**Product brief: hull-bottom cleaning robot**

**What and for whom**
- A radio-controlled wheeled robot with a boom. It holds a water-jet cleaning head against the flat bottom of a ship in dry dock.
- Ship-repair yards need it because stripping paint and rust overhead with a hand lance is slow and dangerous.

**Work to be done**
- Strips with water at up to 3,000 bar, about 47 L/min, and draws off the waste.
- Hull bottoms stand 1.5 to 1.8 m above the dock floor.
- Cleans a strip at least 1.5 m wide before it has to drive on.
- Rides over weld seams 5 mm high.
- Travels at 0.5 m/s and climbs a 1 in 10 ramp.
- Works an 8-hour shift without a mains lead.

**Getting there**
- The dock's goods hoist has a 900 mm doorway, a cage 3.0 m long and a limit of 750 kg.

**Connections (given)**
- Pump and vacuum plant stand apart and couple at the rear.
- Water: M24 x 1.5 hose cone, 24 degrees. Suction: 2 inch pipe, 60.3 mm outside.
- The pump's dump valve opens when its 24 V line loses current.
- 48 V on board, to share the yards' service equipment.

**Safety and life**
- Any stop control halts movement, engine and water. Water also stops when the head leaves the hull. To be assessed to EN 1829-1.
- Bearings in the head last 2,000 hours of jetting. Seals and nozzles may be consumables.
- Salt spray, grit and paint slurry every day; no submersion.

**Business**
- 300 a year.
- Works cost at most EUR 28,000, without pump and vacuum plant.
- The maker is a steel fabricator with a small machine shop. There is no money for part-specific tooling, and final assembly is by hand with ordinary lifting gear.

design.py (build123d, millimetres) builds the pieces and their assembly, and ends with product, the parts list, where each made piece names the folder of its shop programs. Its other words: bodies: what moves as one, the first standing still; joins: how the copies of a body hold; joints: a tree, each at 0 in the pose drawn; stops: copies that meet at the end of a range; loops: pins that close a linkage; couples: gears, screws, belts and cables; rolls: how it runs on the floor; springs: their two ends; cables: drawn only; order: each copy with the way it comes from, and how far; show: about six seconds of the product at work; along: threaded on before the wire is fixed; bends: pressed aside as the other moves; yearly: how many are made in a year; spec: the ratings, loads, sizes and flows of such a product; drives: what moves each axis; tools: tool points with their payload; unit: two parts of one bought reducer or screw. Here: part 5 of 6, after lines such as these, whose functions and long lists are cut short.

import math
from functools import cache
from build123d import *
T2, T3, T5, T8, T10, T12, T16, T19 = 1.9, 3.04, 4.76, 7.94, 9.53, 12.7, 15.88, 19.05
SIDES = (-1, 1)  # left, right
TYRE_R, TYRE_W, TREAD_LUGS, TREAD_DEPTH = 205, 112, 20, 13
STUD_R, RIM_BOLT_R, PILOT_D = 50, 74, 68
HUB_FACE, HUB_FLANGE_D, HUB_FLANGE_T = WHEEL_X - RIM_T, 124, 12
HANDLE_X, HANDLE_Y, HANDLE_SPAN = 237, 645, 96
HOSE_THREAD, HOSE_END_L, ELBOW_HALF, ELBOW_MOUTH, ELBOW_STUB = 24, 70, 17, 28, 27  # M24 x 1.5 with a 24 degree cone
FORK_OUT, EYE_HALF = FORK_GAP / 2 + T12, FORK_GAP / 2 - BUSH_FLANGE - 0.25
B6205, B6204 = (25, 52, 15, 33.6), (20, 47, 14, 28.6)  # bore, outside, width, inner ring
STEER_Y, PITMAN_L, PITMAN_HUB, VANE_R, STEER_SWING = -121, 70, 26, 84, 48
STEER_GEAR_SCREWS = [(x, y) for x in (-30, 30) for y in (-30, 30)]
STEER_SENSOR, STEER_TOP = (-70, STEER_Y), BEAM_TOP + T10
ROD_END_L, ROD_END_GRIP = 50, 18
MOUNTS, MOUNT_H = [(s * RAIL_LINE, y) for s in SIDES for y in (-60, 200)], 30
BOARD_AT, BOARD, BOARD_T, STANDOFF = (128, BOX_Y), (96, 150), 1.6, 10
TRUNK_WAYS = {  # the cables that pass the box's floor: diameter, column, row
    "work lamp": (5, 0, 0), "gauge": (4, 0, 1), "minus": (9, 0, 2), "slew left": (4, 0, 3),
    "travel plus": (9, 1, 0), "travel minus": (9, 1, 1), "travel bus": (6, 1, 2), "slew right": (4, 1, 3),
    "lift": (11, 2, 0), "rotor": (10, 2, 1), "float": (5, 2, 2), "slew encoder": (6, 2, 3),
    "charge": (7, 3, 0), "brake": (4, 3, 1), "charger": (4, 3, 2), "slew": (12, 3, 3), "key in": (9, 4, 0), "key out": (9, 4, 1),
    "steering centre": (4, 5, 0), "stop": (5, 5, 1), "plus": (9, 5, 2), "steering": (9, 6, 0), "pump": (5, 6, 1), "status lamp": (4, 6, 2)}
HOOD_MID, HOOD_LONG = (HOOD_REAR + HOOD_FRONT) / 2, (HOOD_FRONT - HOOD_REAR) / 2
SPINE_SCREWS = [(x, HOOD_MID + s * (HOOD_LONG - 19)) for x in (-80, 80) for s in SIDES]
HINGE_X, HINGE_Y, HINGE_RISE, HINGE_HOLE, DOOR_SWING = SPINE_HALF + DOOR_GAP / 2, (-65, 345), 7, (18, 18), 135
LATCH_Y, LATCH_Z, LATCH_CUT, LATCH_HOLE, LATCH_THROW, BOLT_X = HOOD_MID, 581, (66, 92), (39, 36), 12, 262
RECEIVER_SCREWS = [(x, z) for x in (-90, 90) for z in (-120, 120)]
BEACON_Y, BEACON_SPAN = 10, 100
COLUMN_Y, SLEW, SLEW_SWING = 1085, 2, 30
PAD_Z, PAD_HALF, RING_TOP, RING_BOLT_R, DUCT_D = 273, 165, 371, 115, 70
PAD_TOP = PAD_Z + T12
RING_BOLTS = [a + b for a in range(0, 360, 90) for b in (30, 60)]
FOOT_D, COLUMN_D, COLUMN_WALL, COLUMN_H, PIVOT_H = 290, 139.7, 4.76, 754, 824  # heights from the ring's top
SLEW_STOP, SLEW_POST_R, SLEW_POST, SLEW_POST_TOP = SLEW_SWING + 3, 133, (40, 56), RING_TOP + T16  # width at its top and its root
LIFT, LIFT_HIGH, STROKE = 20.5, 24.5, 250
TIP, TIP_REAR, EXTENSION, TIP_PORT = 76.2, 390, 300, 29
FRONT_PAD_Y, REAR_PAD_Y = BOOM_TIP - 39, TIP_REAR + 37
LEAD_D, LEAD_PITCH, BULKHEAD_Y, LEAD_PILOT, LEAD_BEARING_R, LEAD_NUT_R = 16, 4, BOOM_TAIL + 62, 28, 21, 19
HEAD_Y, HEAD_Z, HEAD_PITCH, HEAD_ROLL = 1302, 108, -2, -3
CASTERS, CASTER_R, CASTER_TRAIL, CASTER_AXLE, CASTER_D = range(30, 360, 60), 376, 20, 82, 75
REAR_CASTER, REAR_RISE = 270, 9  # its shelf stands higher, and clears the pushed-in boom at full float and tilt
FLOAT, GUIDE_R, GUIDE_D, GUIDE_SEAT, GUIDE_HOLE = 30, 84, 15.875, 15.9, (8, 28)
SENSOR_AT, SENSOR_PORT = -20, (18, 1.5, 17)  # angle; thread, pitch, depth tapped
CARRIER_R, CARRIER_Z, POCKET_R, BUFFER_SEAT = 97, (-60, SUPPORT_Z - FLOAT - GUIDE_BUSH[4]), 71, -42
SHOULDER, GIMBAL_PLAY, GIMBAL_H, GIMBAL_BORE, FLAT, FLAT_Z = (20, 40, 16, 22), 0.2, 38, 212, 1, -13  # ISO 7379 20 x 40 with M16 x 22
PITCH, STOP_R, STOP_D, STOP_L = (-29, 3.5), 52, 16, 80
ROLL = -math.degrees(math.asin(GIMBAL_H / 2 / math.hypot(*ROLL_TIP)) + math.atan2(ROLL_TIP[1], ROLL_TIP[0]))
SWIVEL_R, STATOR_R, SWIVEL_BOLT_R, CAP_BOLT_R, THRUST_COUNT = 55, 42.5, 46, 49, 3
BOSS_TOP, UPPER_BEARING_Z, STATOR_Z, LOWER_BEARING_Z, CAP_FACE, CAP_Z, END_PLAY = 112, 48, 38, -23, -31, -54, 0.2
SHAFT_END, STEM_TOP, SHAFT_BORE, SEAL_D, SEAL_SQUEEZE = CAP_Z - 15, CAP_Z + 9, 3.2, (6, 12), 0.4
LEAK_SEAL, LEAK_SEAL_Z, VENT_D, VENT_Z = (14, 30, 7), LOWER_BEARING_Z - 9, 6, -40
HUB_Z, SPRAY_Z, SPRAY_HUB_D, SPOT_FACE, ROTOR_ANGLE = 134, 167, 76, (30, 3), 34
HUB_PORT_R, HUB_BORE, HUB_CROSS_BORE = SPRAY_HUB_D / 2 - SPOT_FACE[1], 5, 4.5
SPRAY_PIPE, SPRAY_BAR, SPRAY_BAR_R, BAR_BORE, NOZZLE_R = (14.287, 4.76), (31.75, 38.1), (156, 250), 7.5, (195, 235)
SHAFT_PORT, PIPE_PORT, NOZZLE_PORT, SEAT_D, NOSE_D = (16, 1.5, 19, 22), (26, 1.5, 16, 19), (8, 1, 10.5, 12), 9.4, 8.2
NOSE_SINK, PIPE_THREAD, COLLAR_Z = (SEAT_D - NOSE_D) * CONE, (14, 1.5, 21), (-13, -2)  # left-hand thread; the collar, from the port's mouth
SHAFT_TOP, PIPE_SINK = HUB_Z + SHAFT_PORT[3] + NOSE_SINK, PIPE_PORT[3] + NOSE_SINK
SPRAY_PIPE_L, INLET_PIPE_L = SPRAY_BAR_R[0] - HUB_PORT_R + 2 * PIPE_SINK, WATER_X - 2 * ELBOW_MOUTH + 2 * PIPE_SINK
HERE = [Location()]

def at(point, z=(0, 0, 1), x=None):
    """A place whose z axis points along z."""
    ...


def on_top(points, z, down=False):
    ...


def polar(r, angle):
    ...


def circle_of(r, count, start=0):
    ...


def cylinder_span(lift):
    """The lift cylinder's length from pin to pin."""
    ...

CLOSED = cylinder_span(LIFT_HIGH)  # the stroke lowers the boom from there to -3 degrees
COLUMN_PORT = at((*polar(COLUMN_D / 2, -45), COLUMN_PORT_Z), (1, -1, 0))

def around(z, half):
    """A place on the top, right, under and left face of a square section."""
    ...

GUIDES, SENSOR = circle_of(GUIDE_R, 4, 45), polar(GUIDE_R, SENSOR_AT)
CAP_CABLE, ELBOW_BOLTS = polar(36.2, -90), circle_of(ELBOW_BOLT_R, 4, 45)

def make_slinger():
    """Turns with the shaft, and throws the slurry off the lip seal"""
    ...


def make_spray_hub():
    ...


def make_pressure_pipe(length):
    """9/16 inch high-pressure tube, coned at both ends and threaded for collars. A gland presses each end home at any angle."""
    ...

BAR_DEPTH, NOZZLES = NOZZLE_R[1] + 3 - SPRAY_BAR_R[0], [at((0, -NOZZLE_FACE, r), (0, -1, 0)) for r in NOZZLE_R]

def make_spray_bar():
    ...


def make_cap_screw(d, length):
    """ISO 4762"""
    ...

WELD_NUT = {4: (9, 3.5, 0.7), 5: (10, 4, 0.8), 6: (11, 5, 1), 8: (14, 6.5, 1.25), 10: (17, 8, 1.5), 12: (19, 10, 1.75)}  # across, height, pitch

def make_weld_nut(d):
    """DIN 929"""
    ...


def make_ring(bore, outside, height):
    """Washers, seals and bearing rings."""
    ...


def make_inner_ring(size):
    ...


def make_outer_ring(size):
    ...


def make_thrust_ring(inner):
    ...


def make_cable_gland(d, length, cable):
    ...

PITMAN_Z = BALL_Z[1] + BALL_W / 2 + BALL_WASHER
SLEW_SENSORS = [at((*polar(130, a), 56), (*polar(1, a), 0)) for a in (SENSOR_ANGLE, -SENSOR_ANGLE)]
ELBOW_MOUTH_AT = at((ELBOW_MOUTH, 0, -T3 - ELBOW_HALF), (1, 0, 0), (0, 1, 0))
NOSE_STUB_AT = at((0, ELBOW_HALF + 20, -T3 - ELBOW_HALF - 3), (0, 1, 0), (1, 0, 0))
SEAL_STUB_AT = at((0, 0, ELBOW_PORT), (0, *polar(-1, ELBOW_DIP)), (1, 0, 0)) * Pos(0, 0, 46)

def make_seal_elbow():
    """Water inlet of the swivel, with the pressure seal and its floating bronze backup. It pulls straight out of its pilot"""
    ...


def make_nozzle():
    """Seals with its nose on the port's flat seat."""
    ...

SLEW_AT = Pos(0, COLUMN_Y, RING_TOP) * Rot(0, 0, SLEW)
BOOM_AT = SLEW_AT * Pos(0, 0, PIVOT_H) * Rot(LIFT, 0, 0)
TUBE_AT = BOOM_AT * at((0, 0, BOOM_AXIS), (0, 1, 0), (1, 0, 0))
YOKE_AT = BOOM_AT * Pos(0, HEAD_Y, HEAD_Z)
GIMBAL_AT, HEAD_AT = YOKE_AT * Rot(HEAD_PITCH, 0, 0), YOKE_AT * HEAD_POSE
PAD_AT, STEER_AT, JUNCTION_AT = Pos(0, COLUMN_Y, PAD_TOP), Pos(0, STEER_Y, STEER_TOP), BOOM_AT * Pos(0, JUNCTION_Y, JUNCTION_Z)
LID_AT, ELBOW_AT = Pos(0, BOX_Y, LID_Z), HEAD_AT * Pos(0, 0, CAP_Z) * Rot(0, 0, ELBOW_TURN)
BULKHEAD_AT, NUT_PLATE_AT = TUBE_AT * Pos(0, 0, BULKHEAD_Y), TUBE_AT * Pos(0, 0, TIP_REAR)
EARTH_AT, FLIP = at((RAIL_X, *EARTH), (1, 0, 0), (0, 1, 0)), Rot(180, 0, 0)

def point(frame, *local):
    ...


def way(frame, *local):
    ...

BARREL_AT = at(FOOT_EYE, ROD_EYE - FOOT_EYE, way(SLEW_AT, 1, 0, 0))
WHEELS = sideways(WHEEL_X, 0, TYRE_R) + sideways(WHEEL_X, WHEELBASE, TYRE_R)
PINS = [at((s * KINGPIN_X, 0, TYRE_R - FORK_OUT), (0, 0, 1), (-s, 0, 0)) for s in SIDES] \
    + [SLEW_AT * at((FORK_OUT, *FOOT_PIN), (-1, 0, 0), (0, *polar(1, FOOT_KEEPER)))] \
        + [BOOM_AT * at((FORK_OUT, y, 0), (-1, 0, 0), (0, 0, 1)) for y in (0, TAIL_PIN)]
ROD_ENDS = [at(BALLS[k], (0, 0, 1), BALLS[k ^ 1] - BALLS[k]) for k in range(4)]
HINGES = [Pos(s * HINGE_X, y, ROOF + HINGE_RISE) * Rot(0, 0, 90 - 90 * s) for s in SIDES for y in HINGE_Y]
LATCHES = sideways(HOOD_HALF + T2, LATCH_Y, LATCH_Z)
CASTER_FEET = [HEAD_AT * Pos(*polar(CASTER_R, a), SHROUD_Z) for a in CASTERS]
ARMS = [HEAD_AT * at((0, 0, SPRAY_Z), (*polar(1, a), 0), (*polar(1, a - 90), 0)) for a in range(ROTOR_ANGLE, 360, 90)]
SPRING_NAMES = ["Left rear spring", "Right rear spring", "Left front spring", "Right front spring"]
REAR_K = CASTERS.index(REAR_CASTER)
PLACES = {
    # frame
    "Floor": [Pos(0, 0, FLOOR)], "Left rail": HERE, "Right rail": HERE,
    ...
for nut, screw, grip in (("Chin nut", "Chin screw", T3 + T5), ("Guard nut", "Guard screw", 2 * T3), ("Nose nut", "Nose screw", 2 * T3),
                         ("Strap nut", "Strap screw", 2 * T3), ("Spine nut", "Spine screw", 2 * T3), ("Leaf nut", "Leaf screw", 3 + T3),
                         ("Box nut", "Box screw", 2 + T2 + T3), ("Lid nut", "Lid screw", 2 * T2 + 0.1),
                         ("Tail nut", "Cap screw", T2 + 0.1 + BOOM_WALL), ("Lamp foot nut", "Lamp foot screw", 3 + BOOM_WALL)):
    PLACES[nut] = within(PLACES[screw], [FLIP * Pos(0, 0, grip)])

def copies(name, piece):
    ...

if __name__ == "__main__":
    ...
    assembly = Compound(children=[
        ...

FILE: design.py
        *copies("Thrust bearing inner", make_thrust_ring(True)),  # Thrust bearing inner
        *copies("Thrust bearing outer", make_thrust_ring(False)),  # Thrust bearing outer
        *copies("Swivel gland", make_cable_gland(16, 7, TRUNK_WAYS["rotor"][0])),  # Swivel gland
        *copies("Swivel bearing inner", make_inner_ring(B6204)),  # Swivel bearing inner
        *copies("Swivel bearing outer", make_outer_ring(B6204)),  # Swivel bearing outer
        *copies("Lip seal", make_ring(20, 40, 7)),  # Lip seal
        *copies("Leak seal", make_ring(*LEAK_SEAL)),  # Leak seal
        *copies("Slinger", make_slinger()),  # Slinger
        *copies("Seal elbow", make_seal_elbow()),  # Seal elbow
        *copies("Pressure seal", make_ring(SEAL_D[0] - SEAL_SQUEEZE, SEAL_D[1] + SEAL_SQUEEZE, 10)),  # Pressure seal
        *copies("Backup ring", make_ring(SEAL_D[0] + 0.05, SEAL_D[1] - 0.1, 8)),  # Backup ring
        *copies("Elbow screw", make_cap_screw(5, 20)),  # Elbow screw
        *copies("Swivel screw", make_cap_screw(6, 25)),  # Swivel screw
        *copies("Swivel cap screw", make_cap_screw(5, 35)),  # Swivel cap screw
        *copies("Spray hub", make_spray_hub()),  # Spray hub
        *copies("Spray pipe", make_pressure_pipe(SPRAY_PIPE_L)),  # Spray pipe
        *copies("Spray bar", make_spray_bar()),  # Spray bar
        *copies("Nozzle", make_nozzle()),  # Nozzle
        *copies("Chin nut", make_weld_nut(8)),  # Chin nut
        *copies("Guard nut", make_weld_nut(6)),  # Guard nut
        *copies("Nose nut", make_weld_nut(5)),  # Nose nut
        *copies("Strap nut", make_weld_nut(6)),  # Strap nut
        *copies("Spine nut", make_weld_nut(6)),  # Spine nut
        *copies("Leaf nut", make_weld_nut(5)),  # Leaf nut
        *copies("Box nut", make_weld_nut(5)),  # Box nut
        *copies("Lid nut", make_weld_nut(4)),  # Lid nut
        *copies("Tail nut", make_weld_nut(6)),  # Tail nut
        *copies("Lamp foot nut", make_weld_nut(6)),  # Lamp foot nut
    ])


# ================================================================ the product
S235, S355, DC01, SS304, SS316 = "mild steel S235", "structural steel S355", "steel DC01", "stainless steel 304", "stainless steel 316"
GREY, YELLOW, BLACK, ZINC, STAINLESS = "#6f879d paint", "#f7b41e paint", "black paint", "zinc steel", "stainless steel"
UP, DOWN, LEFT, RIGHT, REAR, FRONT = [0, 0, 1], [0, 0, -1], [-1, 0, 0], [1, 0, 0], [0, -1, 0], [0, 1, 0]


def every(names):
    return [f"{name}-{k + 1}" for name in names.split(", ") for k in range(len(PLACES[name]))]


def share(names, k, of):
    """The k-th of so many equal shares of each piece's copies."""
    return [copy for name in names.split(", ") for n in [len(PLACES[name]) // of] for copy in every(name)[k * n:(k + 1) * n]]


def pick(names, *numbers):
    return [f"{name}-{n}" for name in names.split(", ") for n in numbers]


def made(material, finish, names):
    return {name: {"folder": name.lower().replace(" ", "_"), "material": material, "finish": finish} for name in names.split(", ")}


def bought(what, parts, threads=None, material=None):
    """parts: name -> (finish, grams); threads: name -> list."""
    return {name: {"bought": what, "finish": finish, "grams": grams, **({"material": material} if material else {}),
                   **({"threads": threads[name]} if name in (threads or {}) else {})}
            for name, (finish, grams) in parts.items()}


def thread(places, d, pitch, length, male=False):
    """Threads that run from each place along its -z."""
    return [{"male": male, "d": d, "pitch": pitch, "from": point(q, 0, 0, 0), "to": point(q, 0, 0, -length)} for q in places]


WELD_NUTS = {4: "Lid nut", 5: "Nose nut, Leaf nut, Box nut", 6: "Guard nut, Strap nut, Spine nut, Tail nut, Lamp foot nut, Clip nut",
             8: "Chin nut", 10: "Boom nut", 12: "Eye nut"}
# Every screw that has no lock nut goes in with medium thread locker; the wheel nuts and the water fittings are drawn to a torque.
STANDARD = {
    "ISO10511 M10": "Axle nut, Rim nut", "ISO10511 M12": "Ball nut", "ISO10511 M20x1.5": "Spindle nut", "ISO10511 M4": "Latch nut",
    "ISO10511 M5": "Flap nut", "ISO10511 M6": "Lamp nut, Bracket nut", "ISO10511 M8": "Pot nut, Mount nut", "ISO10642 M5x16": "Rear pad screw",
    "ISO4017 M10x20": "Rim bolt, Stop screw", "ISO4017 M10x25": "Pitman bolt", "ISO4017 M10x30": "Axle bolt, Clamp screw",
    "ISO4017 M12x55": "Inner ball bolt", "ISO4017 M12x40": "Outer ball bolt", "ISO4017 M12x45": "Wheel stud", "ISO4017 M6x10": "Cap screw",
    "ISO4017 M6x12": "Strap screw, Spine screw", "ISO4017 M6x20": "Bracket bolt", "ISO4017 M6x45": "Lamp bolt", "ISO4017 M8x16": "Keeper bolt",
    "ISO4017 M8x20": "Pot bolt", "ISO4026 M5x6": "Dowel screw", "ISO4032 M10": "Caster nut", "ISO4032 M12": "Wheel nut", "ISO4035 M10": "Clamp nut",
    "ISO4035 M12": "Tie rod nut", "ISO4762 M5x20": "Elbow screw, Lead bearing screw, Lead nut screw", "ISO4762 M12x25": "Slew bolt",
    "ISO4762 M12x30": "Column screw", "ISO4762 M3x6": "Board screw", "ISO4762 M8x25": "Guide screw", "ISO4762 M5x10": "Handle screw, Unit screw",
    "ISO4762 M5x12": "Box screw", "ISO4762 M5x16": "Keeper screw", "ISO4762 M5x35": "Swivel cap screw", "ISO4762 M5x8": "Earth screw",
    "ISO4762 M6x12": "Receiver screw", "ISO4762 M6x25": "Swivel screw", "ISO4762 M8x16": "Engine screw",
    "ISO4762 M8x20": "Steering plate screw, Reducer screw", "ISO4762 M8x30": "Yoke screw, Nut plate screw", "ISO4762 M8x90": "Pipe clamp screw",
    "ISO7089 M12": "Ball washer", "ISO7089 M4": "Pad washer", "ISO7380 M4x10": "Status lamp screw, Latch screw", "ISO7380 M4x12": "Front pad screw",
    "ISO7380 M4x8": "Lid screw", "ISO7380 M5x10": "Nose screw, Leaf screw", "ISO7380 M5x12": "Flap screw",
    "ISO7380 M5x8": "Hatch screw, Deck screw, Panel screw, Saddle screw", "ISO7380 M6x12": "Guard screw, Lamp foot screw",
    "ISO7380 M6x8": "Clip screw", "ISO7380 M8x16": "Chin screw",
}
PIECES = {
    **made(S235, GREY, "Floor, Left rail, Right rail, Tail plate, Side floor, Wing, Corner tube, Eye block, Slew pad, Slew post, Ledge, "
           "Cheek, Left fender, Right fender, Rear deck, Plinth side, Plinth back, Plinth front, Plinth corner, Sill, "
           "Hatch, Middle deck, Front deck, Side panel, Rear guard, Nose, Battery strap"),
    **made(S355, GREY, "Axle beam, Fork lug, Column foot, Column, Column cap, Gusset, Foot lug, Column lug, Boom, Boom lug, "
           "Junction plate, Bulkhead"),
    **made(S355, BLACK, "Knuckle, Spindle, Steering arm, Steering plate, Steering stop, Pitman arm"),
    **made("steel C45", BLACK, "Hub"),
    **made("steel C45", ZINC, "Hub spacer, Tie rod"),
    **made("stainless steel 420", STAINLESS, "Pin, Rotor shaft"),
    **made("stainless steel 17-4PH", STAINLESS, "Spray hub, Spray bar"),  # bought aged to 1,000 MPa, and autofrettaged at 5,000 bar
    **made(S235, ZINC, "Keeper, Nut plate"),
    **made("phosphor bronze", "bronze", "Bush"),
    **made(S235, YELLOW, "Hood spine, Hood rib, Left door, Right door"),
    **made(DC01, "light grey paint", "Control box, Control lid"),
    **made("FR4", "green plastic", "Controller board"),
    **made(DC01, GREY, "Boom cap"),
    **made("aluminium 6063-T6", "aluminium", "Tip section"),
    **made("acetal (POM)", "white plastic", "Front pad, Rear pad"),
    **made("aluminium 6061-T6", "aluminium", "Gimbal ring, Carrier"),
    **made(SS304, STAINLESS, "Suction pipe, Yoke, Shroud floor, Support plate, Guide rod, Shroud wall, Rim flange, Outlet, "
           "Caster bracket, Rear bracket, Caster tab, Swivel housing, Swivel cap, Left rear spring, Right rear spring, "
           "Left front spring, Right front spring, Rest shelf, Slinger"),
    **made(SS316, STAINLESS, "Spray pipe, Inlet pipe"),
    **made("spring steel", ZINC, "Buffer spring"),
    **{name: {"bought": what, "finish": STAINLESS} for what, names in STANDARD.items() for name in names.split(", ")},
    **{f"Swivel bearing {ring}": {"bought": "BEARING 6204"} for ring in ("inner", "outer")},
    **bought("deep groove ball bearing 6205-2RS, 25 x 52 x 15, sealed and greased for life",
             {"Hub bearing inner": ("steel", 45), "Hub bearing outer": ("steel", 85)}, material="bearing steel 100Cr6"),
    **{name: {"bought": f"DIN 929 weld nut M{d}", "finish": GREY, "material": S235, "threads": thread([Pos(0, 0, height)], d, pitch, height)}
       for d, names in WELD_NUTS.items() for _, height, pitch in [WELD_NUT[d]] for name in names.split(", ")},
    **bought("angular contact ball bearing 7204 B, 20 x 47 x 14, sealed, universally matched",
             {"Thrust bearing inner": ("steel", 50), "Thrust bearing outer": ("steel", 60)}, material="bearing steel 100Cr6"),
    **bought("ISO 8734 hardened stainless dowel pin 16 x 80", {"Stop dowel": (STAINLESS, 125)}, material="stainless steel 420"),
    **bought("ISO 8734 hardened stainless dowel pin 16 x 50", {"Roll dowel": (STAINLESS, 78)}, material="stainless steel 420"),
    **bought("flanged polymer plain bearing 20 x 23 x 9", {"Gimbal bush": ("#3a3d40 plastic", 2)}, material="PA6-GF30"),
    **bought("flanged polymer plain bearing 16 x 18 x 12", {"Guide bush": ("#3a3d40 plastic", 1.2)}, material="PA6-GF30"),
    **bought("ISO 7093 washer 8", {"Guide washer": (STAINLESS, 6)}, material=SS304),
    **bought("rubber bumper 20 x 25, 100 N/mm, with M6 stud", {"Rest pad": ("black rubber", 15)}, {"Rest pad": thread(HERE, 6, 1, 10, True)}, "rubber EPDM"),
    **bought("DIN 71412 grease nipple M8 x 1", {"Grease nipple": (STAINLESS, 4)}, {"Grease nipple": thread(HERE, 8, 1, 5.5, True)}, SS304),
    **bought("inductive stroke sensor 50 mm, 24 V, IP67, with a 0 to 10 V output and two switched outputs",
             {"Float sensor": (STAINLESS, 140), "Sensor core": (STAINLESS, 14)},
             {"Float sensor": thread([Pos(0, 0, 14)], 18, 1.5, 14, True), "Sensor core": thread([Pos(0, 0, 7.5)], 5, 0.8, 7.5, True)}),
    **bought("self-locking lead screw Tr16 x 4 with bronze flange nut and flanged bearing",
             {"Lead screw": ("steel", 1300), "Lead nut": ("bronze", 250), "Lead bearing": ("blackened steel", 260)},
             {"Lead bearing": thread(on_top(circle_of(LEAD_BEARING_R, 4, 45), 15), 5, 0.8, 15)}),
    **bought("DIN 580 lifting eye M12", {"Lifting eye": (STAINLESS, 180)}, {"Lifting eye": thread(HERE, 12, 1.75, 20.5, True)}, SS304),
    **bought("ISO 7093 washer 10", {"Pitman washer": (ZINC, 12)}, material=S235),
    **bought("ISO 7379 shoulder screw 20 x 40", {"Shoulder screw": (STAINLESS, 205)}, {"Shoulder screw": thread(HERE, 16, 2, SHOULDER[3], True)}, SS304),
    **bought("spring anchor post M5", {"Spring post": (STAINLESS, 7)}, {"Spring post": thread(HERE, 5, 0.8, 7, True)}, SS304),
    **bought("hexagon spacer M3 x 10, male and female", {"Standoff": ("brass", 2)},
             {"Standoff": thread(HERE, 3, 0.5, 6, True) + thread([Pos(0, 0, STANDOFF)], 3, 0.5, 7)}, "brass C360"),
    **bought("bow handle 96, stainless", {"Handle": (STAINLESS, 90)},
             {"Handle": thread(on_top([(0, k * HANDLE_SPAN / 2) for k in SIDES], 0, True), 5, 0.8, 12)}, SS304),
    **bought("DIN 1593 pipe saddle 60", {"Saddle": (STAINLESS, 120)}, material=SS304),
    **bought("T-bolt hose clamp 60", {"Outlet collar": (STAINLESS, 150)}, material=SS304),
    **bought("suction hose cuff 57 with T-bolt clamp", {"Hose cuff": (STAINLESS, 190)}, material=SS304),
    **bought("basket strainer 5 inch with V-band lid and sealed push-fit socket",
             {"Strainer pot": (STAINLESS, 4200), "Strainer lid": (STAINLESS, 680), "Strainer clamp": (STAINLESS, 700)}, material=SS304),
    **bought("Y-piece 57 with hose tails", {"Y piece": (STAINLESS, 650)}, material=SS304),
    **bought("DIN 3015 pipe clamp body 57", {"Pipe clamp half": ("#1d4a3c plastic", 85)}, material="PP"),
    **bought("cushioned P-clip 26", {"Hose clip": (STAINLESS, 25)}, material=SS304),
    **bought("bulkhead elbow, M24 x 1.5 hose cone to 9/16 inch port, 4,000 bar", {"Inlet elbow": (STAINLESS, 420)},
             {"Inlet elbow": thread([Pos(0, 0, ELBOW_STUB)], HOSE_THREAD, 1.5, ELBOW_STUB, True) + thread([ELBOW_MOUTH_AT], *PIPE_PORT[:3])}, SS316),
    **bought("bulkhead elbow with two M24 x 1.5 hose cones, 4,000 bar", {"Nose elbow": (STAINLESS, 450)},
             {"Nose elbow": thread([Pos(0, 0, ELBOW_STUB)], HOSE_THREAD, 1.5, ELBOW_STUB, True) + thread([NOSE_STUB_AT], HOSE_THREAD, 1.5, 20, True)},
             SS316),
    **bought("bulkhead nut M24 x 1.5", {"Inlet nut": (STAINLESS, 28)}, {"Inlet nut": thread([FLIP], HOSE_THREAD, 1.5, 8)}, SS316),
    **bought("hose fitting DN8 with M24 x 1.5 swivel nut, 3,200 bar", {"Hose end": (STAINLESS, 300)},
             {"Hose end": thread(on_top([(0, 0)], -14, True), HOSE_THREAD, 1.5, 15.5)}, SS316),
    **bought("gland M26 x 1.5 for 9/16 inch high-pressure tube", {"Pipe gland": (STAINLESS, 70)},
             {"Pipe gland": thread([Pos(0, 0, 3)], *PIPE_PORT[:2], 3.5 - COLLAR_Z[0], True)}, SS316),
    **bought("collar M14 x 1.5, left-hand, for 9/16 inch high-pressure tube", {"Pipe collar": (STAINLESS, 14)},
             {"Pipe collar": thread([Pos(0, 0, COLLAR_Z[1])], *PIPE_THREAD[:2], COLLAR_Z[1] - COLLAR_Z[0])}, SS316),
    **bought("solid tyre 4.00-8", {"Tyre": ("#2b2b2d rubber", 11000)}, material="rubber NR"),
    **bought("half of a split rim 3.00D-8", {"Rim half": (BLACK, 2000)}, material=S235),
    **bought("transaxle 100:1 with differential, brushless motor 48 V 1.5 kW, Hall sensors and spring brake 24 V",
             {"Transaxle": (BLACK, 24000), "Half shaft": (BLACK, 3450), "Travel motor": ("aluminium", 8200), "Travel brake": (BLACK, 1800)},
             {"Half shaft": thread(on_top(circle_of(STUD_R, 4, 45), HUB_FACE), 12, 1.75, HUB_FLANGE_T)}),
    **bought("worm gearbox size 50, 40:1, with closed-loop stepper NEMA 34, 48 V 400 W",
             {"Steering reducer": ("#3b6ea8 paint", 3500), "Steering motor": (BLACK, 5400), "Steering shaft": ("steel", 720)},
             {"Steering reducer": thread(on_top(STEER_GEAR_SCREWS, 0, True), 8, 1.25, 16),
              "Steering shaft": thread(on_top([(0, 0)], PITMAN_Z + 0.5 - STEER_TOP, True), 10, 1.5, 26)}),
    **bought("rod end ISO 12240-4 M12", {"Rod end": (ZINC, 85), "Rod end ball": ("chrome", 30)},
             {"Rod end": thread([at((ROD_END_L, 0, 0), (1, 0, 0))], 12, 1.75, 24)}),
    **bought("inductive proximity switch M8, 24 V", {"Proximity switch": ("brass", 20)}, {"Proximity switch": thread(HERE, 8, 1, 19, True)}),
    **bought("slewing drive 7 inch, worm reducer 73:1, with planetary gearbox 20:1 and servo motor 48 V 600 W with encoder",
             {"Slew housing": (BLACK, 12500), "Slew ring": (BLACK, 9500), "Slew worm": ("steel", 1700), "Slew gearbox": ("aluminium", 1400),
              "Slew motor": (BLACK, 3100)},
             {"Slew ring": thread(on_top([polar(RING_BOLT_R, a) for a in RING_BOLTS], RING_TOP - PAD_TOP), 12, 1.75, 16),
              "Slew housing": thread(SLEW_SENSORS, 8, 1, 19)}),
    **bought("electro-hydraulic cylinder actuator 48 V 600 W, 7 kN, stroke 250, with load-holding valve",
             {"Lift pump": (GREY, 6500), "Lift barrel": (GREY, 6000), "Lift rod": ("chrome", 4500)}),
    **bought("front-terminal lead-acid traction battery 12 V 80 Ah", {"Battery": ("#30353a plastic", 26500)}),
    **bought("brushless motor controller 48 V 80 A", {"Travel controller": ("aluminium", 1700)}),
    **bought("sealed battery charger 48 V 10 A with fused input and output and a drive-inhibit contact", {"Charger": ("aluminium", 2200)}),
    **bought("three-pole mains inlet 16 A with screw cap, IP67", {"Mains inlet": ("black plastic", 40)},
             {"Mains inlet": thread(HERE, 22, 1, 14, True)}),
    **bought("two-pole panel socket 24 V with screw cap, IP67", {"Pump socket": ("black plastic", 35)}, {"Pump socket": thread(HERE, 22, 1, 14, True)}),
    **bought("servo driver 48 V 40 A peak", {"Slew driver": (BLACK, 600)}),
    **bought("closed-loop stepper driver 48 V 8.2 A", {"Steering driver": (BLACK, 570)}),
    **bought("reversing DC driver 48 V 40 A with an enable input for each direction", {"Lift driver": (BLACK, 450)}),
    **bought("four-quadrant brushless driver 48 V, 12 A steady and 25 A peak", {"Rotor driver": (BLACK, 480)}),
    **bought("DC converter 48 V to 24 V 6 A", {"Converter": ("aluminium", 500)}),
    **bought("contactor 48 V 200 A, coil 24 V", {"Contactor": ("black plastic", 430)}),
    **bought("four-bar distribution block 48 V 160 A with a fuse for each branch", {"Distribution block": ("grey plastic", 330)}),
    **bought("grommet for a 32 hole", {"Grommet": ("black rubber", 6)}, material="rubber EPDM"),
    **bought("fuse holder with 100 A fuse", {"Fuse holder": ("black plastic", 120)}),
    **bought("rubber mount 40 x 30 M8", {"Rubber mount": ("black rubber", 90)},
             {"Rubber mount": thread(HERE, 8, 1.25, 20, True) + thread([Pos(0, 0, MOUNT_H)], 8, 1.25, 11)}),
    **bought("diesel generator 48 V DC 3 kW, air-cooled, started from the bank, with a 24 V fuel solenoid",
             {"Engine": ("aluminium", 42000), "Alternator": (BLACK, 15000), "Fuel tank": ("#b3261e paint", 5000), "Silencer": (BLACK, 2500)}),
    **bought("conduit gland M25", {"Gland": ("black plastic", 22)}, {"Gland": thread(HERE, 25, 1.5, 11, True)}, "PA6"),
    **bought("gland lock nut M25", {"Gland nut": ("black plastic", 4)}, {"Gland nut": thread([Pos(0, 0, 6)], 25, 1.5, 6)}, "PA6"),
    **bought("cable gland M20, IP68", {"Box gland": ("black plastic", 12)}, {"Box gland": thread(HERE, 20, 1.5, 9, True)}, "PA6"),
    **bought("gland lock nut M20", {"Box gland nut": ("black plastic", 3)}, {"Box gland nut": thread([Pos(0, 0, 6)], 20, 1.5, 6)}, "PA6"),
    **bought("self-adhesive closed-cell foam strip 10 x 3", {"Lid gasket": ("black rubber", 6)}, material="foam"),
    **bought("self-adhesive T-section seal 20 x 4.5", {"Hood seal": ("black rubber", 85)}, material="rubber EPDM"),
    **bought("battery gauge 48 V, clip-in", {"Battery gauge": ("#2f3a44 plastic", 45)}),

    **bought("emergency stop button 22, 24 V 6 A", {"Stop button": ("#d8342c plastic", 60)}, {"Stop button": thread(HERE, 22, 1, 14, True)}),
    **bought("battery isolator key switch 48 V 150 A", {"Isolator": ("black plastic", 120)}, {"Isolator": thread(HERE, 22, 1, 14, True)}),
    **bought("ring nut M22", {"Switch nut": ("black plastic", 5)}, {"Switch nut": thread([Pos(0, 0, 6)], 22, 1, 6)}, "PA6"),
    **bought("friction torque hinge 60, 12 N m, with stop", {"Hinge leaf": ("blackened steel", 70), "Hinge flap": ("blackened steel", 55)}),
    **bought("flush paddle latch with sprung bolt", {"Latch": (STAINLESS, 220), "Latch paddle": (STAINLESS, 130)}),
    **bought("radio remote-control receiver 24 V with stop button",
             {"Receiver": ("#2a2320 plastic", 1700), "Receiver lid": ("#f9b92a plastic", 450), "Receiver button": ("#d8342c plastic", 40)},
             {"Receiver": thread(on_top(RECEIVER_SCREWS, 0, True), 6, 1, 14)}),
    **bought("LED status lamp 24 V 2 W", {"Status lamp": ("#e6c8f2 plastic", 40)},
             {"Status lamp": thread(on_top([(s * BEACON_SPAN / 2, 0) for s in SIDES], 0, True), 4, 0.7, 8)}),
    **bought("LED work lamp 24 V 18 W", {"Work lamp": (BLACK, 480)}),
    **bought("work lamp bracket", {"Lamp foot": (STAINLESS, 70)}, material=SS304),
    **bought("nylon strip brush ring 600", {"Brush": ("#e6e4df plastic", 1100)}, material="PA6"),
    **bought("band clamp 600", {"Brush band": (STAINLESS, 600)}, material=SS304),
    **bought("swivel castor 75 with M10 stem",
             {"Caster stem": (STAINLESS, 80), "Rear caster stem": (STAINLESS, 75), "Caster fork": (STAINLESS, 150),
              "Caster wheel": ("#2b2b2d plastic", 120)},
             {name: thread([Pos(0, 0, 18)], 10, 1.5, 18 + T5 - rise, True) for name, rise in (("Caster stem", 0), ("Rear caster stem", REAR_RISE))}),
    **bought("frameless brushless motor 85, 48 V 400 W, with Hall sensors", {"Stator": ("copper", 950), "Magnet rotor": ("steel", 290)}),
    **bought("shaft seal 20 x 40 x 7", {"Lip seal": ("black rubber", 12)}, material="rubber NBR"),
    **bought("shaft seal 14 x 30 x 7", {"Leak seal": ("black rubber", 7)}, material="rubber NBR"),
    **bought("flanged swivel inlet elbow with pressure seal cartridge, 3,800 bar",
             {"Seal elbow": (STAINLESS, 340), "Pressure seal": ("red plastic", 2), "Backup ring": ("bronze", 5)},
             {"Seal elbow": thread([SEAL_STUB_AT], HOSE_THREAD, 1.5, 20, True)}, SS316),
    **bought("cable gland M20", {"Column gland": ("black plastic", 12)}, {"Column gland": thread(HERE, 20, 1.5, 8, True)}, "PA6"),
    **bought("cable gland M16", {"Swivel gland": ("black plastic", 8)}, {"Swivel gland": thread(HERE, 16, 1.5, 7, True)}, "PA6"),
    **bought("membrane cable entry grommet for an 88 x 60 opening, IP66", {"Trunk grommet": ("black rubber", 40)}, material="rubber EPDM"),
    **bought("DIN 6798 serrated lock washer M5", {"Earth washer": (STAINLESS, 0.3)}, material=SS304),
    **bought("DIN 46234 crimp ring terminal lug M5", {"Earth lug": ("tin", 1.5)}, material="copper"),
    **bought("oblong grommet for a 54 x 24 slot", {"Slot grommet": ("black rubber", 10)}, material="rubber EPDM"),
    **bought("sapphire nozzle 0.5, M8 x 1", {"Nozzle": (STAINLESS, 6)}, {"Nozzle": thread(HERE, *NOZZLE_PORT[:2], 8.2, True)}, SS316),
}
PIECES["Pressure seal"]["material"], PIECES["Backup ring"]["material"] = "TPU", "phosphor bronze"
for name, threads in {
    "Column": thread([COLUMN_PORT], 20, 1.5, COLUMN_WALL),
    "Pin": thread(on_top([(0, 0)], 0, True), 8, 1, 8),
    "Carrier": thread(on_top([SENSOR], CARRIER_Z[0], True), *SENSOR_PORT),
    "Swivel cap": thread(on_top([CAP_CABLE], CAP_Z, True), 16, 1.5, 10),
    "Rotor shaft": thread([Pos(0, 0, SHAFT_TOP)], *SHAFT_PORT[:2], SHAFT_TOP - HUB_Z + 1, True),
    "Spray hub": thread(on_top([(0, 0)], HUB_Z, True), *SHAFT_PORT[:3]) + thread(around(SPRAY_Z, HUB_PORT_R), *PIPE_PORT[:3]),
    "Spray pipe": thread([FLIP, Pos(0, 0, SPRAY_PIPE_L)], *PIPE_THREAD, True),
    "Inlet pipe": thread([FLIP, Pos(0, 0, INLET_PIPE_L)], *PIPE_THREAD, True),
    "Spray bar": thread(on_top([(0, 0)], SPRAY_BAR_R[0], True), *PIPE_PORT[:3]) + thread(NOZZLES, *NOZZLE_PORT[:3]),
}.items():
    PIECES[name]["threads"] = threads

# ---------------------------------------------------------------- bodies and joints
HANDS = ("left", "right")
WHEEL_SET = "Tyre, Rim half, Rim bolt, Rim nut, Wheel stud, Wheel nut"
BALANCE_SPRINGS = [f"{name}-1" for name in SPRING_NAMES]
pin_set = lambda k: share("Pin, Keeper, Keeper screw, Keeper bolt, Grease nipple", k, len(PINS))
BODIES = {
    "chassis": ["Floor-1"],
    **{f"{hand} knuckle": share("Knuckle, Spindle, Steering arm, Hub spacer, Spindle nut, Hub bearing inner, Outer ball bolt, Ball nut", k, 2)
       + share("Bush", k, 3) + pick("Rod end ball", 2 * k + 2)
       for k, hand in enumerate(HANDS)},
    **{f"rear {hand} wheel": share(WHEEL_SET, k, 4) + share("Hub, Hub bearing outer", k, 2) for k, hand in enumerate(HANDS)},
    **{f"front {hand} wheel": share(WHEEL_SET, k + 2, 4) + share("Half shaft", k, 2) for k, hand in enumerate(HANDS)},
    **{f"{hand} tie rod": share("Tie rod, Rod end, Tie rod nut", k, 2) for k, hand in enumerate(HANDS)},
    **{f"{hand} door": [f"{hand.title()} door-1"] + share("Hinge flap, Flap screw, Flap nut, Latch, Latch screw, Latch nut", k, 2)
       for k, hand in enumerate(HANDS)},
    **{f"{hand} paddle": share("Latch paddle", k, 2) for k, hand in enumerate(HANDS)},
    "pitman": every("Steering shaft, Pitman arm, Pitman washer, Pitman bolt, Inner ball bolt, Ball washer") + pick("Rod end ball", 1, 3),
    "worm": every("Slew worm"),
    "column": every("Slew ring, Column foot, Column, Column cap, Gusset, Foot lug, Column lug, Column screw, Column gland, Slot grommet")
    + pick("Bush", 5, 6) + pin_set(2),
    "barrel": every("Lift pump, Lift barrel"), "rod": every("Lift rod"),
    "boom": every("Boom, Boom lug, Boom cap, Cap screw, Boom nut, Tail nut, Stop screw, Clamp screw, Clamp nut, Front pad, Pad washer, "
                  "Front pad screw, Clip nut, Lamp foot nut, Junction plate, Y piece, Bulkhead, Lead bearing, Lead bearing screw, "
                  "Pipe clamp half, Pipe clamp screw, Lamp foot, Lamp foot screw, Work lamp, Lamp bolt, Lamp nut")
                  + pin_set(3) + pin_set(4) + pick("Hose cuff", 3, 4, 5) + pick("Hose clip, Clip screw", 1, 2, 3, 4),
    "lead screw": every("Lead screw"),
    "tip": every("Tip section, Rear pad, Rear pad screw, Nut plate, Nut plate screw, Lead nut, Lead nut screw, Yoke, Yoke screw, Rest shelf, Rest pad")
    + pick("Gimbal bush", 1, 2) + share("Spring post", 0, 2) + BALANCE_SPRINGS,
    "gimbal": every("Gimbal ring, Stop dowel") + pick("Gimbal bush", 3, 4) + pick("Shoulder screw, Dowel screw", 1, 2),
    "carrier": every("Carrier, Buffer spring, Guide bush, Roll dowel, Float sensor") + pick("Shoulder screw, Dowel screw", 3, 4),
    "shroud": every("Shroud floor, Support plate, Shroud wall, Rim flange, Outlet, Brush, Brush band, Caster bracket, Rear bracket, Caster tab, "
                    "Bracket bolt, Bracket nut, Caster stem, Rear caster stem, Caster nut, "
                    "Guide rod, Guide washer, Guide screw, Sensor core, Swivel housing, Swivel cap, Stator, "
                    "Swivel bearing outer, Thrust bearing outer, Lip seal, Leak seal, Swivel gland, Seal elbow, Elbow screw, Pressure seal, "
                    "Backup ring, Swivel screw, Swivel cap screw") + share("Spring post", 1, 2) + pick("Hose cuff", 1, 2) + pick("Hose end", 4),
    "rotor": every("Rotor shaft, Magnet rotor, Swivel bearing inner, Thrust bearing inner, Slinger, Spray hub, Spray pipe, Spray bar, Nozzle")
    + pick("Pipe gland, Pipe collar", *range(1, 9)),
    **{f"caster {part} {k}": [f"Caster {part}-{k}"] for k in range(1, len(CASTERS) + 1) for part in ("fork", "wheel")},
}


def joint(name, kind, on, moves, frame, axis, **more):
    return {"name": name, "type": kind, "on": on, "moves": moves, "at": point(frame, 0, 0, 0), "axis": way(frame, *axis), **more}


PITCH_RANGE, ROLL_RANGE = [end - HEAD_PITCH for end in PITCH], [round(s * ROLL - HEAD_ROLL, 2) for s in SIDES]
SLEW_RANGE = [s * SLEW_STOP - SLEW for s in SIDES]
STROKE_RANGE = [round(CLOSED - cylinder_span(LIFT) + travel, 2) for travel in (0, STROKE)]
JOINTS = [
    *[joint(f"front {hand}", "hinge", "chassis", f"front {hand} wheel", WHEELS[k + 2], (0, 0, SIDES[k])) for k, hand in enumerate(HANDS)],
    joint("steer", "hinge", "chassis", "pitman", STEER_AT, UP, range=[-STEER_SWING, STEER_SWING]),
    *[joint(f"{hand} kingpin", "hinge", "chassis", f"{hand} knuckle", PINS[k] * Pos(0, 0, FORK_OUT), UP) for k, hand in enumerate(HANDS)],
    *[joint(f"{hand} tie", "hinge", "pitman", f"{hand} tie rod", ROD_ENDS[2 * k], UP) for k, hand in enumerate(HANDS)],
    *[joint(f"rear {hand}", "hinge", f"{hand} knuckle", f"rear {hand} wheel", WHEELS[k], (0, 0, SIDES[k])) for k, hand in enumerate(HANDS)],
    joint("slew", "hinge", "chassis", "column", SLEW_AT, UP, range=SLEW_RANGE),
    joint("slew worm", "hinge", "chassis", "worm", PLACES["Slew worm"][0], UP),
    joint("lift", "hinge", "column", "boom", BOOM_AT, RIGHT),
    joint("cylinder swing", "hinge", "column", "barrel", BARREL_AT, RIGHT),
    joint("stroke", "slide", "barrel", "rod", BARREL_AT, UP, range=STROKE_RANGE),
    joint("extension", "slide", "boom", "tip", TUBE_AT * Pos(0, 0, FRONT_PAD_Y), UP, range=[-EXTENSION, 0],
          holds_by=["Clamp screw-1", "Tip section-1"]),
    joint("lead screw", "hinge", "boom", "lead screw", BULKHEAD_AT, UP, range=[0, 360 * EXTENSION / LEAD_PITCH],
          holds_by=["Lead screw-1", "Lead nut-1"]),
    joint("head pitch", "hinge", "tip", "gimbal", YOKE_AT, RIGHT, range=PITCH_RANGE, holds_by="load"),
    joint("head roll", "hinge", "gimbal", "carrier", HEAD_AT, FRONT, range=ROLL_RANGE, holds_by="load"),
    joint("float", "slide", "carrier", "shroud", HEAD_AT, UP, range=[-FLOAT, 0]),
    joint("rotor", "hinge", "shroud", "rotor", HEAD_AT * Pos(0, 0, UPPER_BEARING_Z), UP),
    *[joint(f"caster swivel {k}", "hinge", "shroud", f"caster fork {k}", foot * Pos(0, 0, 30), UP, holds_by="load")
      for k, foot in enumerate(CASTER_FEET, 1)],
    *[joint(f"caster axle {k}", "hinge", f"caster fork {k}", f"caster wheel {k}", axle, UP) for k, axle in enumerate(PLACES["Caster wheel"], 1)],
    *[joint(f"{hand} latch", "slide", f"{hand} door", f"{hand} paddle", LATCHES[k], FRONT, range=[0, LATCH_THROW], holds_by="hand")
      for k, hand in enumerate(HANDS)],
    *[joint(f"{hand} door", "hinge", "chassis", f"{hand} door", HINGES[2 * k], REAR, range=[0, DOOR_SWING], after={f"{hand} latch": LATCH_THROW},
            holds_by=pick("Hinge leaf, Hinge flap", 2 * k + 1)) for k, hand in enumerate(HANDS)],
]
STOPS = [
    *[{"joint": "slew", "at": end, "between": ["Column foot-1", "Slew post-1"]} for end in SLEW_RANGE],
    {"joint": "stroke", "at": STROKE_RANGE[0], "between": ["Lift rod-1", "Lift pump-1"]},
    {"joint": "stroke", "at": STROKE_RANGE[1], "between": ["Lift rod-1", "Lift barrel-1"]},
    {"joint": "extension", "at": -EXTENSION, "between": ["Rear pad-3", "Stop screw-1"]},
    {"joint": "extension", "at": 0, "between": ["Rear pad-3", "Stop screw-2"]},
    *[{"joint": "head pitch", "at": end, "between": ["Stop dowel-1", "Yoke-1"]} for end in PITCH_RANGE],
    *[{"joint": "head roll", "at": end, "between": [dowel, "Gimbal ring-1"]} for end, dowel in zip(ROLL_RANGE, every("Roll dowel"))],
    {"joint": "float", "at": -FLOAT, "between": ["Support plate-1", "Guide bush-1"]},
    {"joint": "float", "at": 0, "between": ["Guide washer-1", "Guide bush-5"]},
    *[{"joint": "steer", "at": s * STEER_SWING, "between": ["Pitman arm-1", stop]} for s, stop in zip(SIDES, every("Steering stop"))],
    *[{"joint": f"{hand} latch", "at": end, "between": pick("Latch paddle, Latch", k + 1)} for k, hand in enumerate(HANDS)
      for end in (0, LATCH_THROW)],
    *[{"joint": f"{hand} door", "at": 0, "between": [f"{hand.title()} door-1", "Sill-1"]} for hand in HANDS],
    *[{"joint": f"{hand} door", "at": DOOR_SWING, "between": pick("Hinge flap, Hinge leaf", 2 * k + 1)} for k, hand in enumerate(HANDS)],
]


def joined(how, first, others):
    return [[first, other, how] for other in others]


def paired(how, firsts, seconds):
    return [[a, b, how] for a, b in zip(firsts, seconds, strict=True)]


# Steel is MAG-welded; the seams of plinth, doors and control box and the stainless head are TIG-welded, and nuts on open sheet are projection-welded.
JOINS = [
    *joined("weld", "Floor-1", every("Left rail, Right rail, Tail plate, Chin nut")),
    *[j for k, hand in enumerate(HANDS) for j in [
        *joined("weld", f"{hand.title()} rail-1", every("Tail plate, Axle beam, Slew pad, Rear deck")
                + share("Side floor, Wing, Eye nut, Ledge", k, 2)),
        *joined("weld", f"Side floor-{k + 1}", share("Wing", k, 2)), *joined("weld", f"Battery strap-{k + 1}", share("Strap nut", k, 2)),
        *joined("weld", f"{hand.title()} fender-1", share("Wing, Cheek, Plinth side", k, 2) + ["Rear deck-1"]),
        *joined("weld", f"Knuckle-{k + 1}", share("Spindle, Steering arm", k, 2)),
        *joined("press", f"Knuckle-{k + 1}", share("Bush", k, 3)), *joined("press", f"Hub-{k + 1}", share("Hub bearing outer", k, 2))]],
    *paired("weld", every("Corner tube"), pick("Wing", 1, 3, 2, 4)), *paired("weld", every("Eye block"), pick("Wing", 1, 3)),
    *paired("weld", every("Cheek"), every("Ledge")),
    *joined("weld", "Axle beam-1", every("Fork lug")), ["Slew pad-1", "Slew post-1", "weld"],
    *joined("weld", "Rear deck-1", every("Plinth side, Plinth back, Plinth front, Box nut")),
    *joined("weld", "Sill-1", every("Plinth side, Plinth back, Plinth front, Plinth corner, Spine nut")),
    *paired("weld", every("Plinth corner"), pick("Plinth side", 2, 1, 1, 2)),
    *paired("weld", every("Plinth corner"), 2 * ["Plinth front-1"] + 2 * ["Plinth back-1"]),
    *joined("weld", "Hood spine-1", every("Hood rib, Leaf nut")), *joined("weld", "Rear guard-1", every("Guard nut")),
    *joined("weld", "Nose-1", every("Nose nut")), *joined("weld", "Control box-1", every("Lid nut")),
    *joined("weld", "Steering plate-1", every("Steering stop")), *joined("weld", "Yoke-1", every("Rest shelf")),
    ["Control lid-1", "Lid gasket-1", "glue"], *joined("glue", "Hood spine-1", every("Hood seal")),
    *joined("weld", "Column foot-1", every("Column, Gusset, Foot lug")), *joined("weld", "Column-1", every("Column cap, Gusset, Foot lug")),
    *joined("weld", "Column cap-1", every("Column lug")),
    *joined("weld", "Boom-1", every("Boom lug, Boom nut, Tail nut, Lamp foot nut, Clip nut, Junction plate, Bulkhead")),
    *joined("weld", "Shroud floor-1", every("Support plate, Shroud wall, Outlet")), *joined("weld", "Shroud wall-1", every("Rim flange, Caster tab")),
    *paired("press", every("Column lug"), pick("Bush", 5, 6)),
    *joined("press", "Yoke-1", pick("Gimbal bush", 1, 2)), *joined("press", "Gimbal ring-1", pick("Gimbal bush", 3, 4) + every("Stop dowel")),
    *joined("press", "Carrier-1", every("Roll dowel, Guide bush")),
    *joined("press", "Rotor shaft-1", every("Swivel bearing inner, Thrust bearing inner, Slinger")),
    *joined("press", "Swivel housing-1", every("Lip seal, Thrust bearing outer")), ["Swivel cap-1", "Leak seal-1", "press"],
    ["Rotor shaft-1", "Magnet rotor-1", "glue"], ["Swivel housing-1", "Stator-1", "glue"],  # retaining compound
    *paired("clamp", every("Hose cuff"), every("Outlet") + 3 * ["Y piece-1"] + ["Strainer pot-1"]), ["Outlet collar-1", "Suction pipe-1", "clamp"],
    *joined("clamp", "Brush band-1", every("Brush, Rim flange")), *joined("clamp", "Y piece-1", every("Pipe clamp half")),
    ["Battery gauge-1", "Left fender-1", "snap"], *paired("snap", every("Grommet"), ["Wing-2", "Wing-4", "Left rail-1", "Right rail-1"]),
    ["Slot grommet-1", "Column cap-1", "snap"],
    ["Trunk grommet-1", "Rear deck-1", "snap"],
]


# ---------------------------------------------------------------- order of assembly
def put(names, side=None, travel=60):
    """One step; names is a list of copies, or pieces of which all copies go in."""
    return [{"put": every(names) if isinstance(names, str) else names, **({"from": side, "travel": travel} if side else {})}]


def along(names, travel=40, sign=1):
    """Copies that each come in along their own z axis; those that share a direction go in one step."""
    steps = {}
    for copy in every(names) if isinstance(names, str) else names:
        name, _, k = copy.rpartition("-")
        steps.setdefault(tuple(round(sign * v, 6) + 0 for v in way(PLACES[name][int(k) - 1], 0, 0, 1)), []).append(copy)
    return [step for side, names in steps.items() for step in put(names, list(side), travel)]


def led(copy, *moves):
    """A copy that comes in by several moves, given from its place outward."""
    return [{"put": [copy], "path": [list(move) for move in moves]}]


def group(name, steps, side=None, travel=60):
    """Built aside, then put in as one."""
    return [{"group": name, "steps": steps}] + put([f"@{name}"], side, travel)


def with_nuts(name, sheet, nuts, side, travel=60):
    """A sheet piece that gets its weld nuts before it goes in."""
    return group(name, put(sheet) + along(nuts, 12), side, travel)


def frame_steps():
    steps = put("Floor") + along("Chin nut", 12) + put("Right rail", UP) + put("Axle beam", LEFT, 500) + put("Left rail", LEFT, 100) \
        + put("Tail plate", REAR)
    steps += put(pick("Fork lug", 1, 3), DOWN, 30) + put(pick("Fork lug", 2, 4), UP) + put("Slew pad", UP, 120) + put("Slew post", UP) \
        + along("Eye nut", 20)
    for k, side in enumerate((LEFT, RIGHT)):
        for name in ("Side floor", "Wing", "Ledge"):
            steps += put(share(name, k, 2), side, 250)
    steps += along("Corner tube", 200) + put("Eye block", UP) + with_nuts("rear deck", "Rear deck", "Box nut", UP)
    steps += put("Cheek", UP) + put("Left fender, Right fender", UP, 100) + put("Plinth side", UP, 160) + put("Plinth back, Plinth front", UP, 160)
    return steps + put("Plinth corner", UP, 160) + with_nuts("sill", "Sill", "Spine nut", UP)


def wheel_steps(k):
    out, inward = way(WHEELS[k], 0, 0, 1), way(WHEELS[k], 0, 0, -1)
    rims = share("Rim half", k, 4)
    steps = put(share("Tyre", k, 4)) + put(rims[:1], out, 70) + put(rims[1:], inward, 70) + along(share("Rim bolt", k, 4)) \
        + along(share("Rim nut", k, 4))
    return group(f"wheel {k + 1}", steps, out, 140) + along(share("Wheel nut", k, 4))


def pin_steps(k):
    return group(f"pin {k + 1}", put(pick("Pin", k + 1)) + along(pick("Keeper", k + 1)) + along(share("Keeper screw", k, len(PINS)), 20),
                 way(PINS[k], 0, 0, 1), 92) \
        + along(pick("Keeper bolt, Grease nipple", k + 1), 20)


def corner_steps(k):
    out, inward = (LEFT, RIGHT)[k], (RIGHT, LEFT)[k]
    bearing = lambda n: pick("Hub bearing inner, Hub bearing outer", 2 * k + n)
    knuckle = put(share("Knuckle", k, 2)) + put(share("Spindle", k, 2), out) + put(share("Steering arm", k, 2), REAR) + along(share("Bush", k, 3))
    hub = put(share("Hub", k, 2)) + along(share("Wheel stud", k, 4), 50) + put(bearing(1), inward) + put(share("Hub spacer", k, 2), out) \
        + put(bearing(2), out)
    return group(f"{HANDS[k]} knuckle", knuckle, out, 90) + pin_steps(k) + group(f"{HANDS[k]} hub", hub, out, 100) + along(share("Spindle nut", k, 2))


def tie_steps(k):
    ends = [pick("Rod end, Rod end ball", 2 * k + n) for n in (1, 2)]
    steps = put(share("Tie rod", k, 2)) + along(share("Tie rod nut", k, 2), 35, -1)
    steps += [step for n in (0, 1) for step in put(ends[n], way(ROD_ENDS[2 * k + n], -1, 0, 0), 30)]
    return put(share("Ball washer", k, 2), DOWN) + group(f"{HANDS[k]} tie rod", steps, DOWN)


def pipe_steps(pipe, k):
    """A gland slides on at each end of a high-pressure pipe, and a collar is screwed on behind it."""
    ends = (2 * k + 1, 2 * k + 2)
    return put([pipe]) + along(pick("Pipe gland", *ends), 40, -1) + along(pick("Pipe collar", *ends), 22, -1)


def door_steps(k):
    steps = put([f"{HANDS[k].title()} door-1"])
    steps += [{"put": share("Latch, Latch paddle", k, 2), "turn": {"at": point(LATCHES[k], 0, -56, 0), "axis": way(LATCHES[k], 1, 0, 0), "angle": 25},
               "from": way(LATCHES[k], 0, *polar(1, 25)), "travel": 110}]
    steps += along(share("Latch screw", k, 2)) + along(share("Latch nut", k, 2), 12)
    steps += [step for n in (1, 2) for step in put(pick("Hinge leaf, Hinge flap", 2 * k + n), UP)] + along(share("Flap screw", k, 2)) \
        + along(share("Flap nut", k, 2), 12)
    return group(f"{HANDS[k]} door", steps, UP, 520) + along(share("Leaf screw", k, 2))


def head_steps():
    up, down = way(HEAD_AT, *UP), way(HEAD_AT, *DOWN)
    shaft = put("Rotor shaft") + put("Magnet rotor", down, 115)
    shaft += [step for n in range(THRUST_COUNT) for step in put(pick("Thrust bearing inner, Thrust bearing outer", n + 1), up, 115)]
    shaft += put("Swivel bearing inner, Swivel bearing outer", down, 65)
    swivel = put("Swivel housing") + put("Stator", down, 90) + group("shaft", shaft, down, 195) + put("Lip seal", up, 60) + put("Slinger", up, 55)
    swivel += group("swivel cap", put("Swivel cap") + put("Leak seal", up, 30), down, 65) + along("Swivel cap screw") + along("Swivel gland")
    swivel += put("Seal elbow, Pressure seal, Backup ring", down)
    swivel += [step for copy, (x, _) in zip(every("Elbow screw"), ELBOW_BOLTS)
               for step in led(copy, way(ELBOW_AT, 0, 0, -25), way(ELBOW_AT, 5 * x, 0, 0))]
    steps = put("Shroud floor") + put("Support plate", down) + put("Shroud wall", up) + put("Outlet", down)
    steps += put("Caster tab", down, 100) + put("Rim flange", up) + put("Caster bracket, Rear bracket", down, 100) \
        + along("Bracket bolt", 22) + along("Bracket nut", 15)
    steps += put("Guide rod", down) + along(share("Guide screw", 0, 2)) + put("Buffer spring", down, 155)
    # Two M8 studs in the guide rods draw the carrier on against the spring, and let it off again; the stop screws then take their place.
    steps += group("carrier", put("Carrier") + along("Guide bush"), down, 115) + along("Guide washer") + along(share("Guide screw", 1, 2))
    steps += put("Float sensor, Sensor core", down, 170) + group("swivel", swivel, down, 230) + along("Swivel screw")
    cross = put("Spray hub")
    for k in range(4):
        out = way(ARMS[k], *UP)
        cross += group(f"spray arm {k + 1}", pipe_steps(f"Spray pipe-{k + 1}", k) + put(share("Spray bar", k, 4), out)
                       + along(share("Nozzle", k, 4)), out, 30)
    steps += group("spray cross", cross, up) + put("Brush", up) + put("Brush band", up) \
        + along(share("Spring post", 1, 2), 20) + put(pick("Hose cuff", 1, 2), down)
    stems = every("Caster stem")
    stems.insert(REAR_K, "Rear caster stem-1")
    for k, stem in enumerate(stems):
        steps += group(f"caster {k + 1}", put([stem] + share("Caster fork, Caster wheel", k, 6))
                       + put(share("Caster nut", k, 6), down, 20), up, 30)
    steps += group("gimbal ring", put("Gimbal ring") + along(pick("Gimbal bush", 3, 4)), way(GIMBAL_AT, *DOWN), 140)
    return steps + along(pick("Shoulder screw", 3, 4), 65) + along("Roll dowel", 30) + along(pick("Dowel screw", 3, 4), 30)


def boom_steps():
    ahead = way(BOOM_AT, *FRONT)
    tip = put("Tip section") + along("Rear pad") + along("Rear pad screw") + along("Nut plate", 20, -1) + along("Nut plate screw")
    tip += along("Lead screw, Lead nut, Lead bearing", 60, -1)
    tip += [step for copy, q, (x, y) in zip(every("Lead nut screw"), PLACES["Lead nut screw"], circle_of(60, 4))
            for step in led(copy, way(q, 0, 0, 25), way(NUT_PLATE_AT, x, y, 0))]
    steps = put("Boom") + put("Boom lug, Junction plate", way(BOOM_AT, *DOWN)) + along("Boom nut, Clip nut")
    steps += put("Lamp foot nut", way(BOOM_AT, *REAR), 160) + put("Bulkhead", way(BOOM_AT, *REAR), 70) + put("Tail nut", way(BOOM_AT, *REAR))
    steps += group("tip section", tip, ahead, 1420) + along("Lead bearing screw", 60)
    steps += put("Front pad", ahead, 80) + along("Pad washer", 12) + along("Front pad screw") + along("Stop screw")
    for k in (1, 2):
        steps += group(f"clamp screw {k}", put(pick("Clamp screw", k)) + along(pick("Clamp nut", k), 30, -1), way(BOOM_AT, *RIGHT), 30)
    steps += put("Boom cap", way(BOOM_AT, *REAR)) + along("Cap screw")
    steps += along(pick("Hose clip", 1, 2, 3, 4)) + along(pick("Clip screw", 1, 2, 3, 4)) + along("Lamp foot") + along("Lamp foot screw") \
        + put("Work lamp", way(BOOM_AT, *UP)) + along("Lamp bolt", 50) + along("Lamp nut")
    steps += [step for copy in ("Pipe clamp half-1", "Y piece-1", "Pipe clamp half-2") for step in put([copy], way(BOOM_AT, *DOWN), 90)]
    return steps + along("Pipe clamp screw", 95) + along(pick("Hose cuff", 3, 4, 5), 45)


ORDER = [
    *frame_steps(), *along("Rubber mount"),
    *[step for copy, (x, _) in zip(every("Mount nut"), MOUNTS) for step in led(copy, (0, 0, -22), (x, 0, 0))],
    *put("Suction pipe", FRONT, 1560), *put("Saddle", UP, 70), *along("Saddle screw", 15), *put("Outlet collar", REAR),
    *along(pick("Hose clip", 5, 6)), *along(pick("Clip screw", 5, 6), 15),
    *group("transaxle", put("Transaxle, Half shaft, Travel motor, Travel brake")
           + [step for copy, q in list(zip(every("Wheel stud"), PLACES["Wheel stud"]))[8:]
              for step in led(copy, way(q, 0, 0, 48), (0, 0, math.copysign(120, q.position.Z - TYRE_R)))], FRONT, 400),
    *along("Axle bolt", 32), *along("Axle nut", 15), *along("Grommet", 20, -1),
    *corner_steps(0), *corner_steps(1),
    {"group": "steering gear", "steps": put("Steering plate") + put("Steering stop", DOWN) + put("Steering reducer, Steering motor, Steering shaft", UP)
     + along("Reducer screw") + along(["Proximity switch-1"], 25) + put("Pitman arm", DOWN) + along("Pitman washer") + along("Pitman bolt")
     + tie_steps(1) + tie_steps(0) + along("Inner ball bolt", 60)},
    *led("@steering gear", (0, -33, 0), (0, 0, 11), (0, -230, 0)),
    *along("Steering plate screw", 25), *along("Outer ball bolt", 45), *along("Ball nut", 25),
    *[step for k in range(4) for step in wheel_steps(k)],
    *group("slewing drive", put("Slew housing, Slew ring, Slew worm, Slew gearbox, Slew motor") + along(pick("Proximity switch", 2, 3)), UP, 110),
    *along("Slew bolt", 30),
    *along("Travel controller, Charger, Fuse holder", 220), *along("Unit screw", 15), *along("Earth washer", 220), *along("Earth lug", 220),
    *along("Earth screw", 220),
    *[step for k, side in enumerate((LEFT, RIGHT))
      for step in group(f"{HANDS[k]} batteries", put([f"Battery-{2 * k + 1}"]) + put([f"Battery-{2 * k + 2}"], FRONT)
                        + with_nuts(f"{HANDS[k]} strap", share("Battery strap", k, 2), share("Strap nut", k, 2), UP, 180), side, 370)],
    *along("Strap screw", 15),
    *along("Battery gauge, Stop button, Isolator, Pump socket, Mains inlet", 30), *along(pick("Switch nut", 1, 2, 3), 22),
    *led("Switch nut-4", (0, 0, -26), (0, -25, 0), (100, 0, 0)), *along("Side panel"), *along("Panel screw"),
    *group("rear guard", put("Rear guard") + along("Guard nut", 12)
           + group("inlet", pipe_steps("Inlet pipe-1", 4) + put(["Inlet elbow-1"], LEFT) + put(["Inlet elbow-2"], RIGHT) + along(["Hose end-1"]),
                   FRONT, 40) + along(["Inlet nut-1"]), REAR, 160),
    *along("Guard screw"),
    *group("nose", put("Nose") + along("Nose nut", 12) + put("Strainer pot, Strainer lid, Strainer clamp", FRONT) + along("Pot bolt")
           + along("Pot nut") + along(["Hose cuff-6"]) + put("Nose elbow", FRONT) + along(["Inlet nut-2"]) + along(pick("Hose end", 2, 3), 25),
           FRONT, 130), *along("Chin screw", 20),
    *put("Middle deck, Front deck", UP), *along("Deck screw, Nose screw"), *along("Lifting eye"),
    *group("hatch", put("Hatch") + put("Handle", UP) + along("Handle screw"), UP, 40), *along("Hatch screw"),
    *along("Gland"), *along("Gland nut", 15),
    *group("control box", put("Control box") + along("Lid nut", 12) + along("Box gland") + along("Box gland nut", 15), UP, 200),
    *put("Trunk grommet", UP, 190),
    *put("Slew driver, Steering driver, Lift driver, Rotor driver, Converter, Distribution block, Contactor", UP, 190),
    *along("Box screw", 15),
    *along("Standoff"), *put("Controller board", UP, 170), *along("Board screw", 15),
    *group("control lid", put("Control lid") + put("Lid gasket", DOWN), UP), *along("Lid screw", 12),
    *put("Engine, Alternator, Fuel tank, Silencer", UP, 200), *along(pick("Engine screw", 1, 2, 3), 140),
    *led("Engine screw-4", (0, 0, 140), (100, 0, 0)),
    *group("hood", put("Hood spine") + put(["Hood rib-1"], LEFT) + put(["Hood rib-2"], RIGHT) + along("Leaf nut", 12)
           + put(["Hood seal-1"], LEFT) + put(["Hood seal-2"], RIGHT)
           + put("Receiver, Receiver lid, Receiver button", REAR) + along("Receiver screw")
           + put("Status lamp", UP) + along("Status lamp screw"), UP, 450),
    *[step for copy, (x, y) in zip(every("Spine screw"), SPINE_SCREWS)
      for step in led(copy, (0, 0, 40), (0, math.copysign(19, HOOD_MID - y), 0), (4 * x, 0, 0))],
    *door_steps(0), *door_steps(1),
    *group("column", put("Column foot") + put("Column", UP) + put("Gusset, Foot lug", UP, 120) + put("Column cap", UP) + put("Column lug", UP)
           + along(pick("Bush", 5, 6)), UP),
    *along("Column screw"), *along("Column gland"), *put("Slot grommet", UP, 25),
    *put("Lift pump, Lift barrel, Lift rod", way(BARREL_AT, *UP), 70), *pin_steps(2),
    *group("boom", boom_steps(), way(BOOM_AT, *UP), 90), *pin_steps(3), *pin_steps(4),
    *group("yoke", put("Yoke") + put("Rest shelf", way(BOOM_AT, *DOWN)) + along("Rest pad") + along(pick("Gimbal bush", 1, 2))
           + along(share("Spring post", 0, 2)), way(BOOM_AT, *FRONT)), *along("Yoke screw"),
    *group("head", head_steps(), way(GIMBAL_AT, *UP), 180), *along(pick("Shoulder screw", 1, 2), 65), *along("Stop dowel", 85),
    *along(pick("Dowel screw", 1, 2), 30), *along(["Hose end-4"], 25),
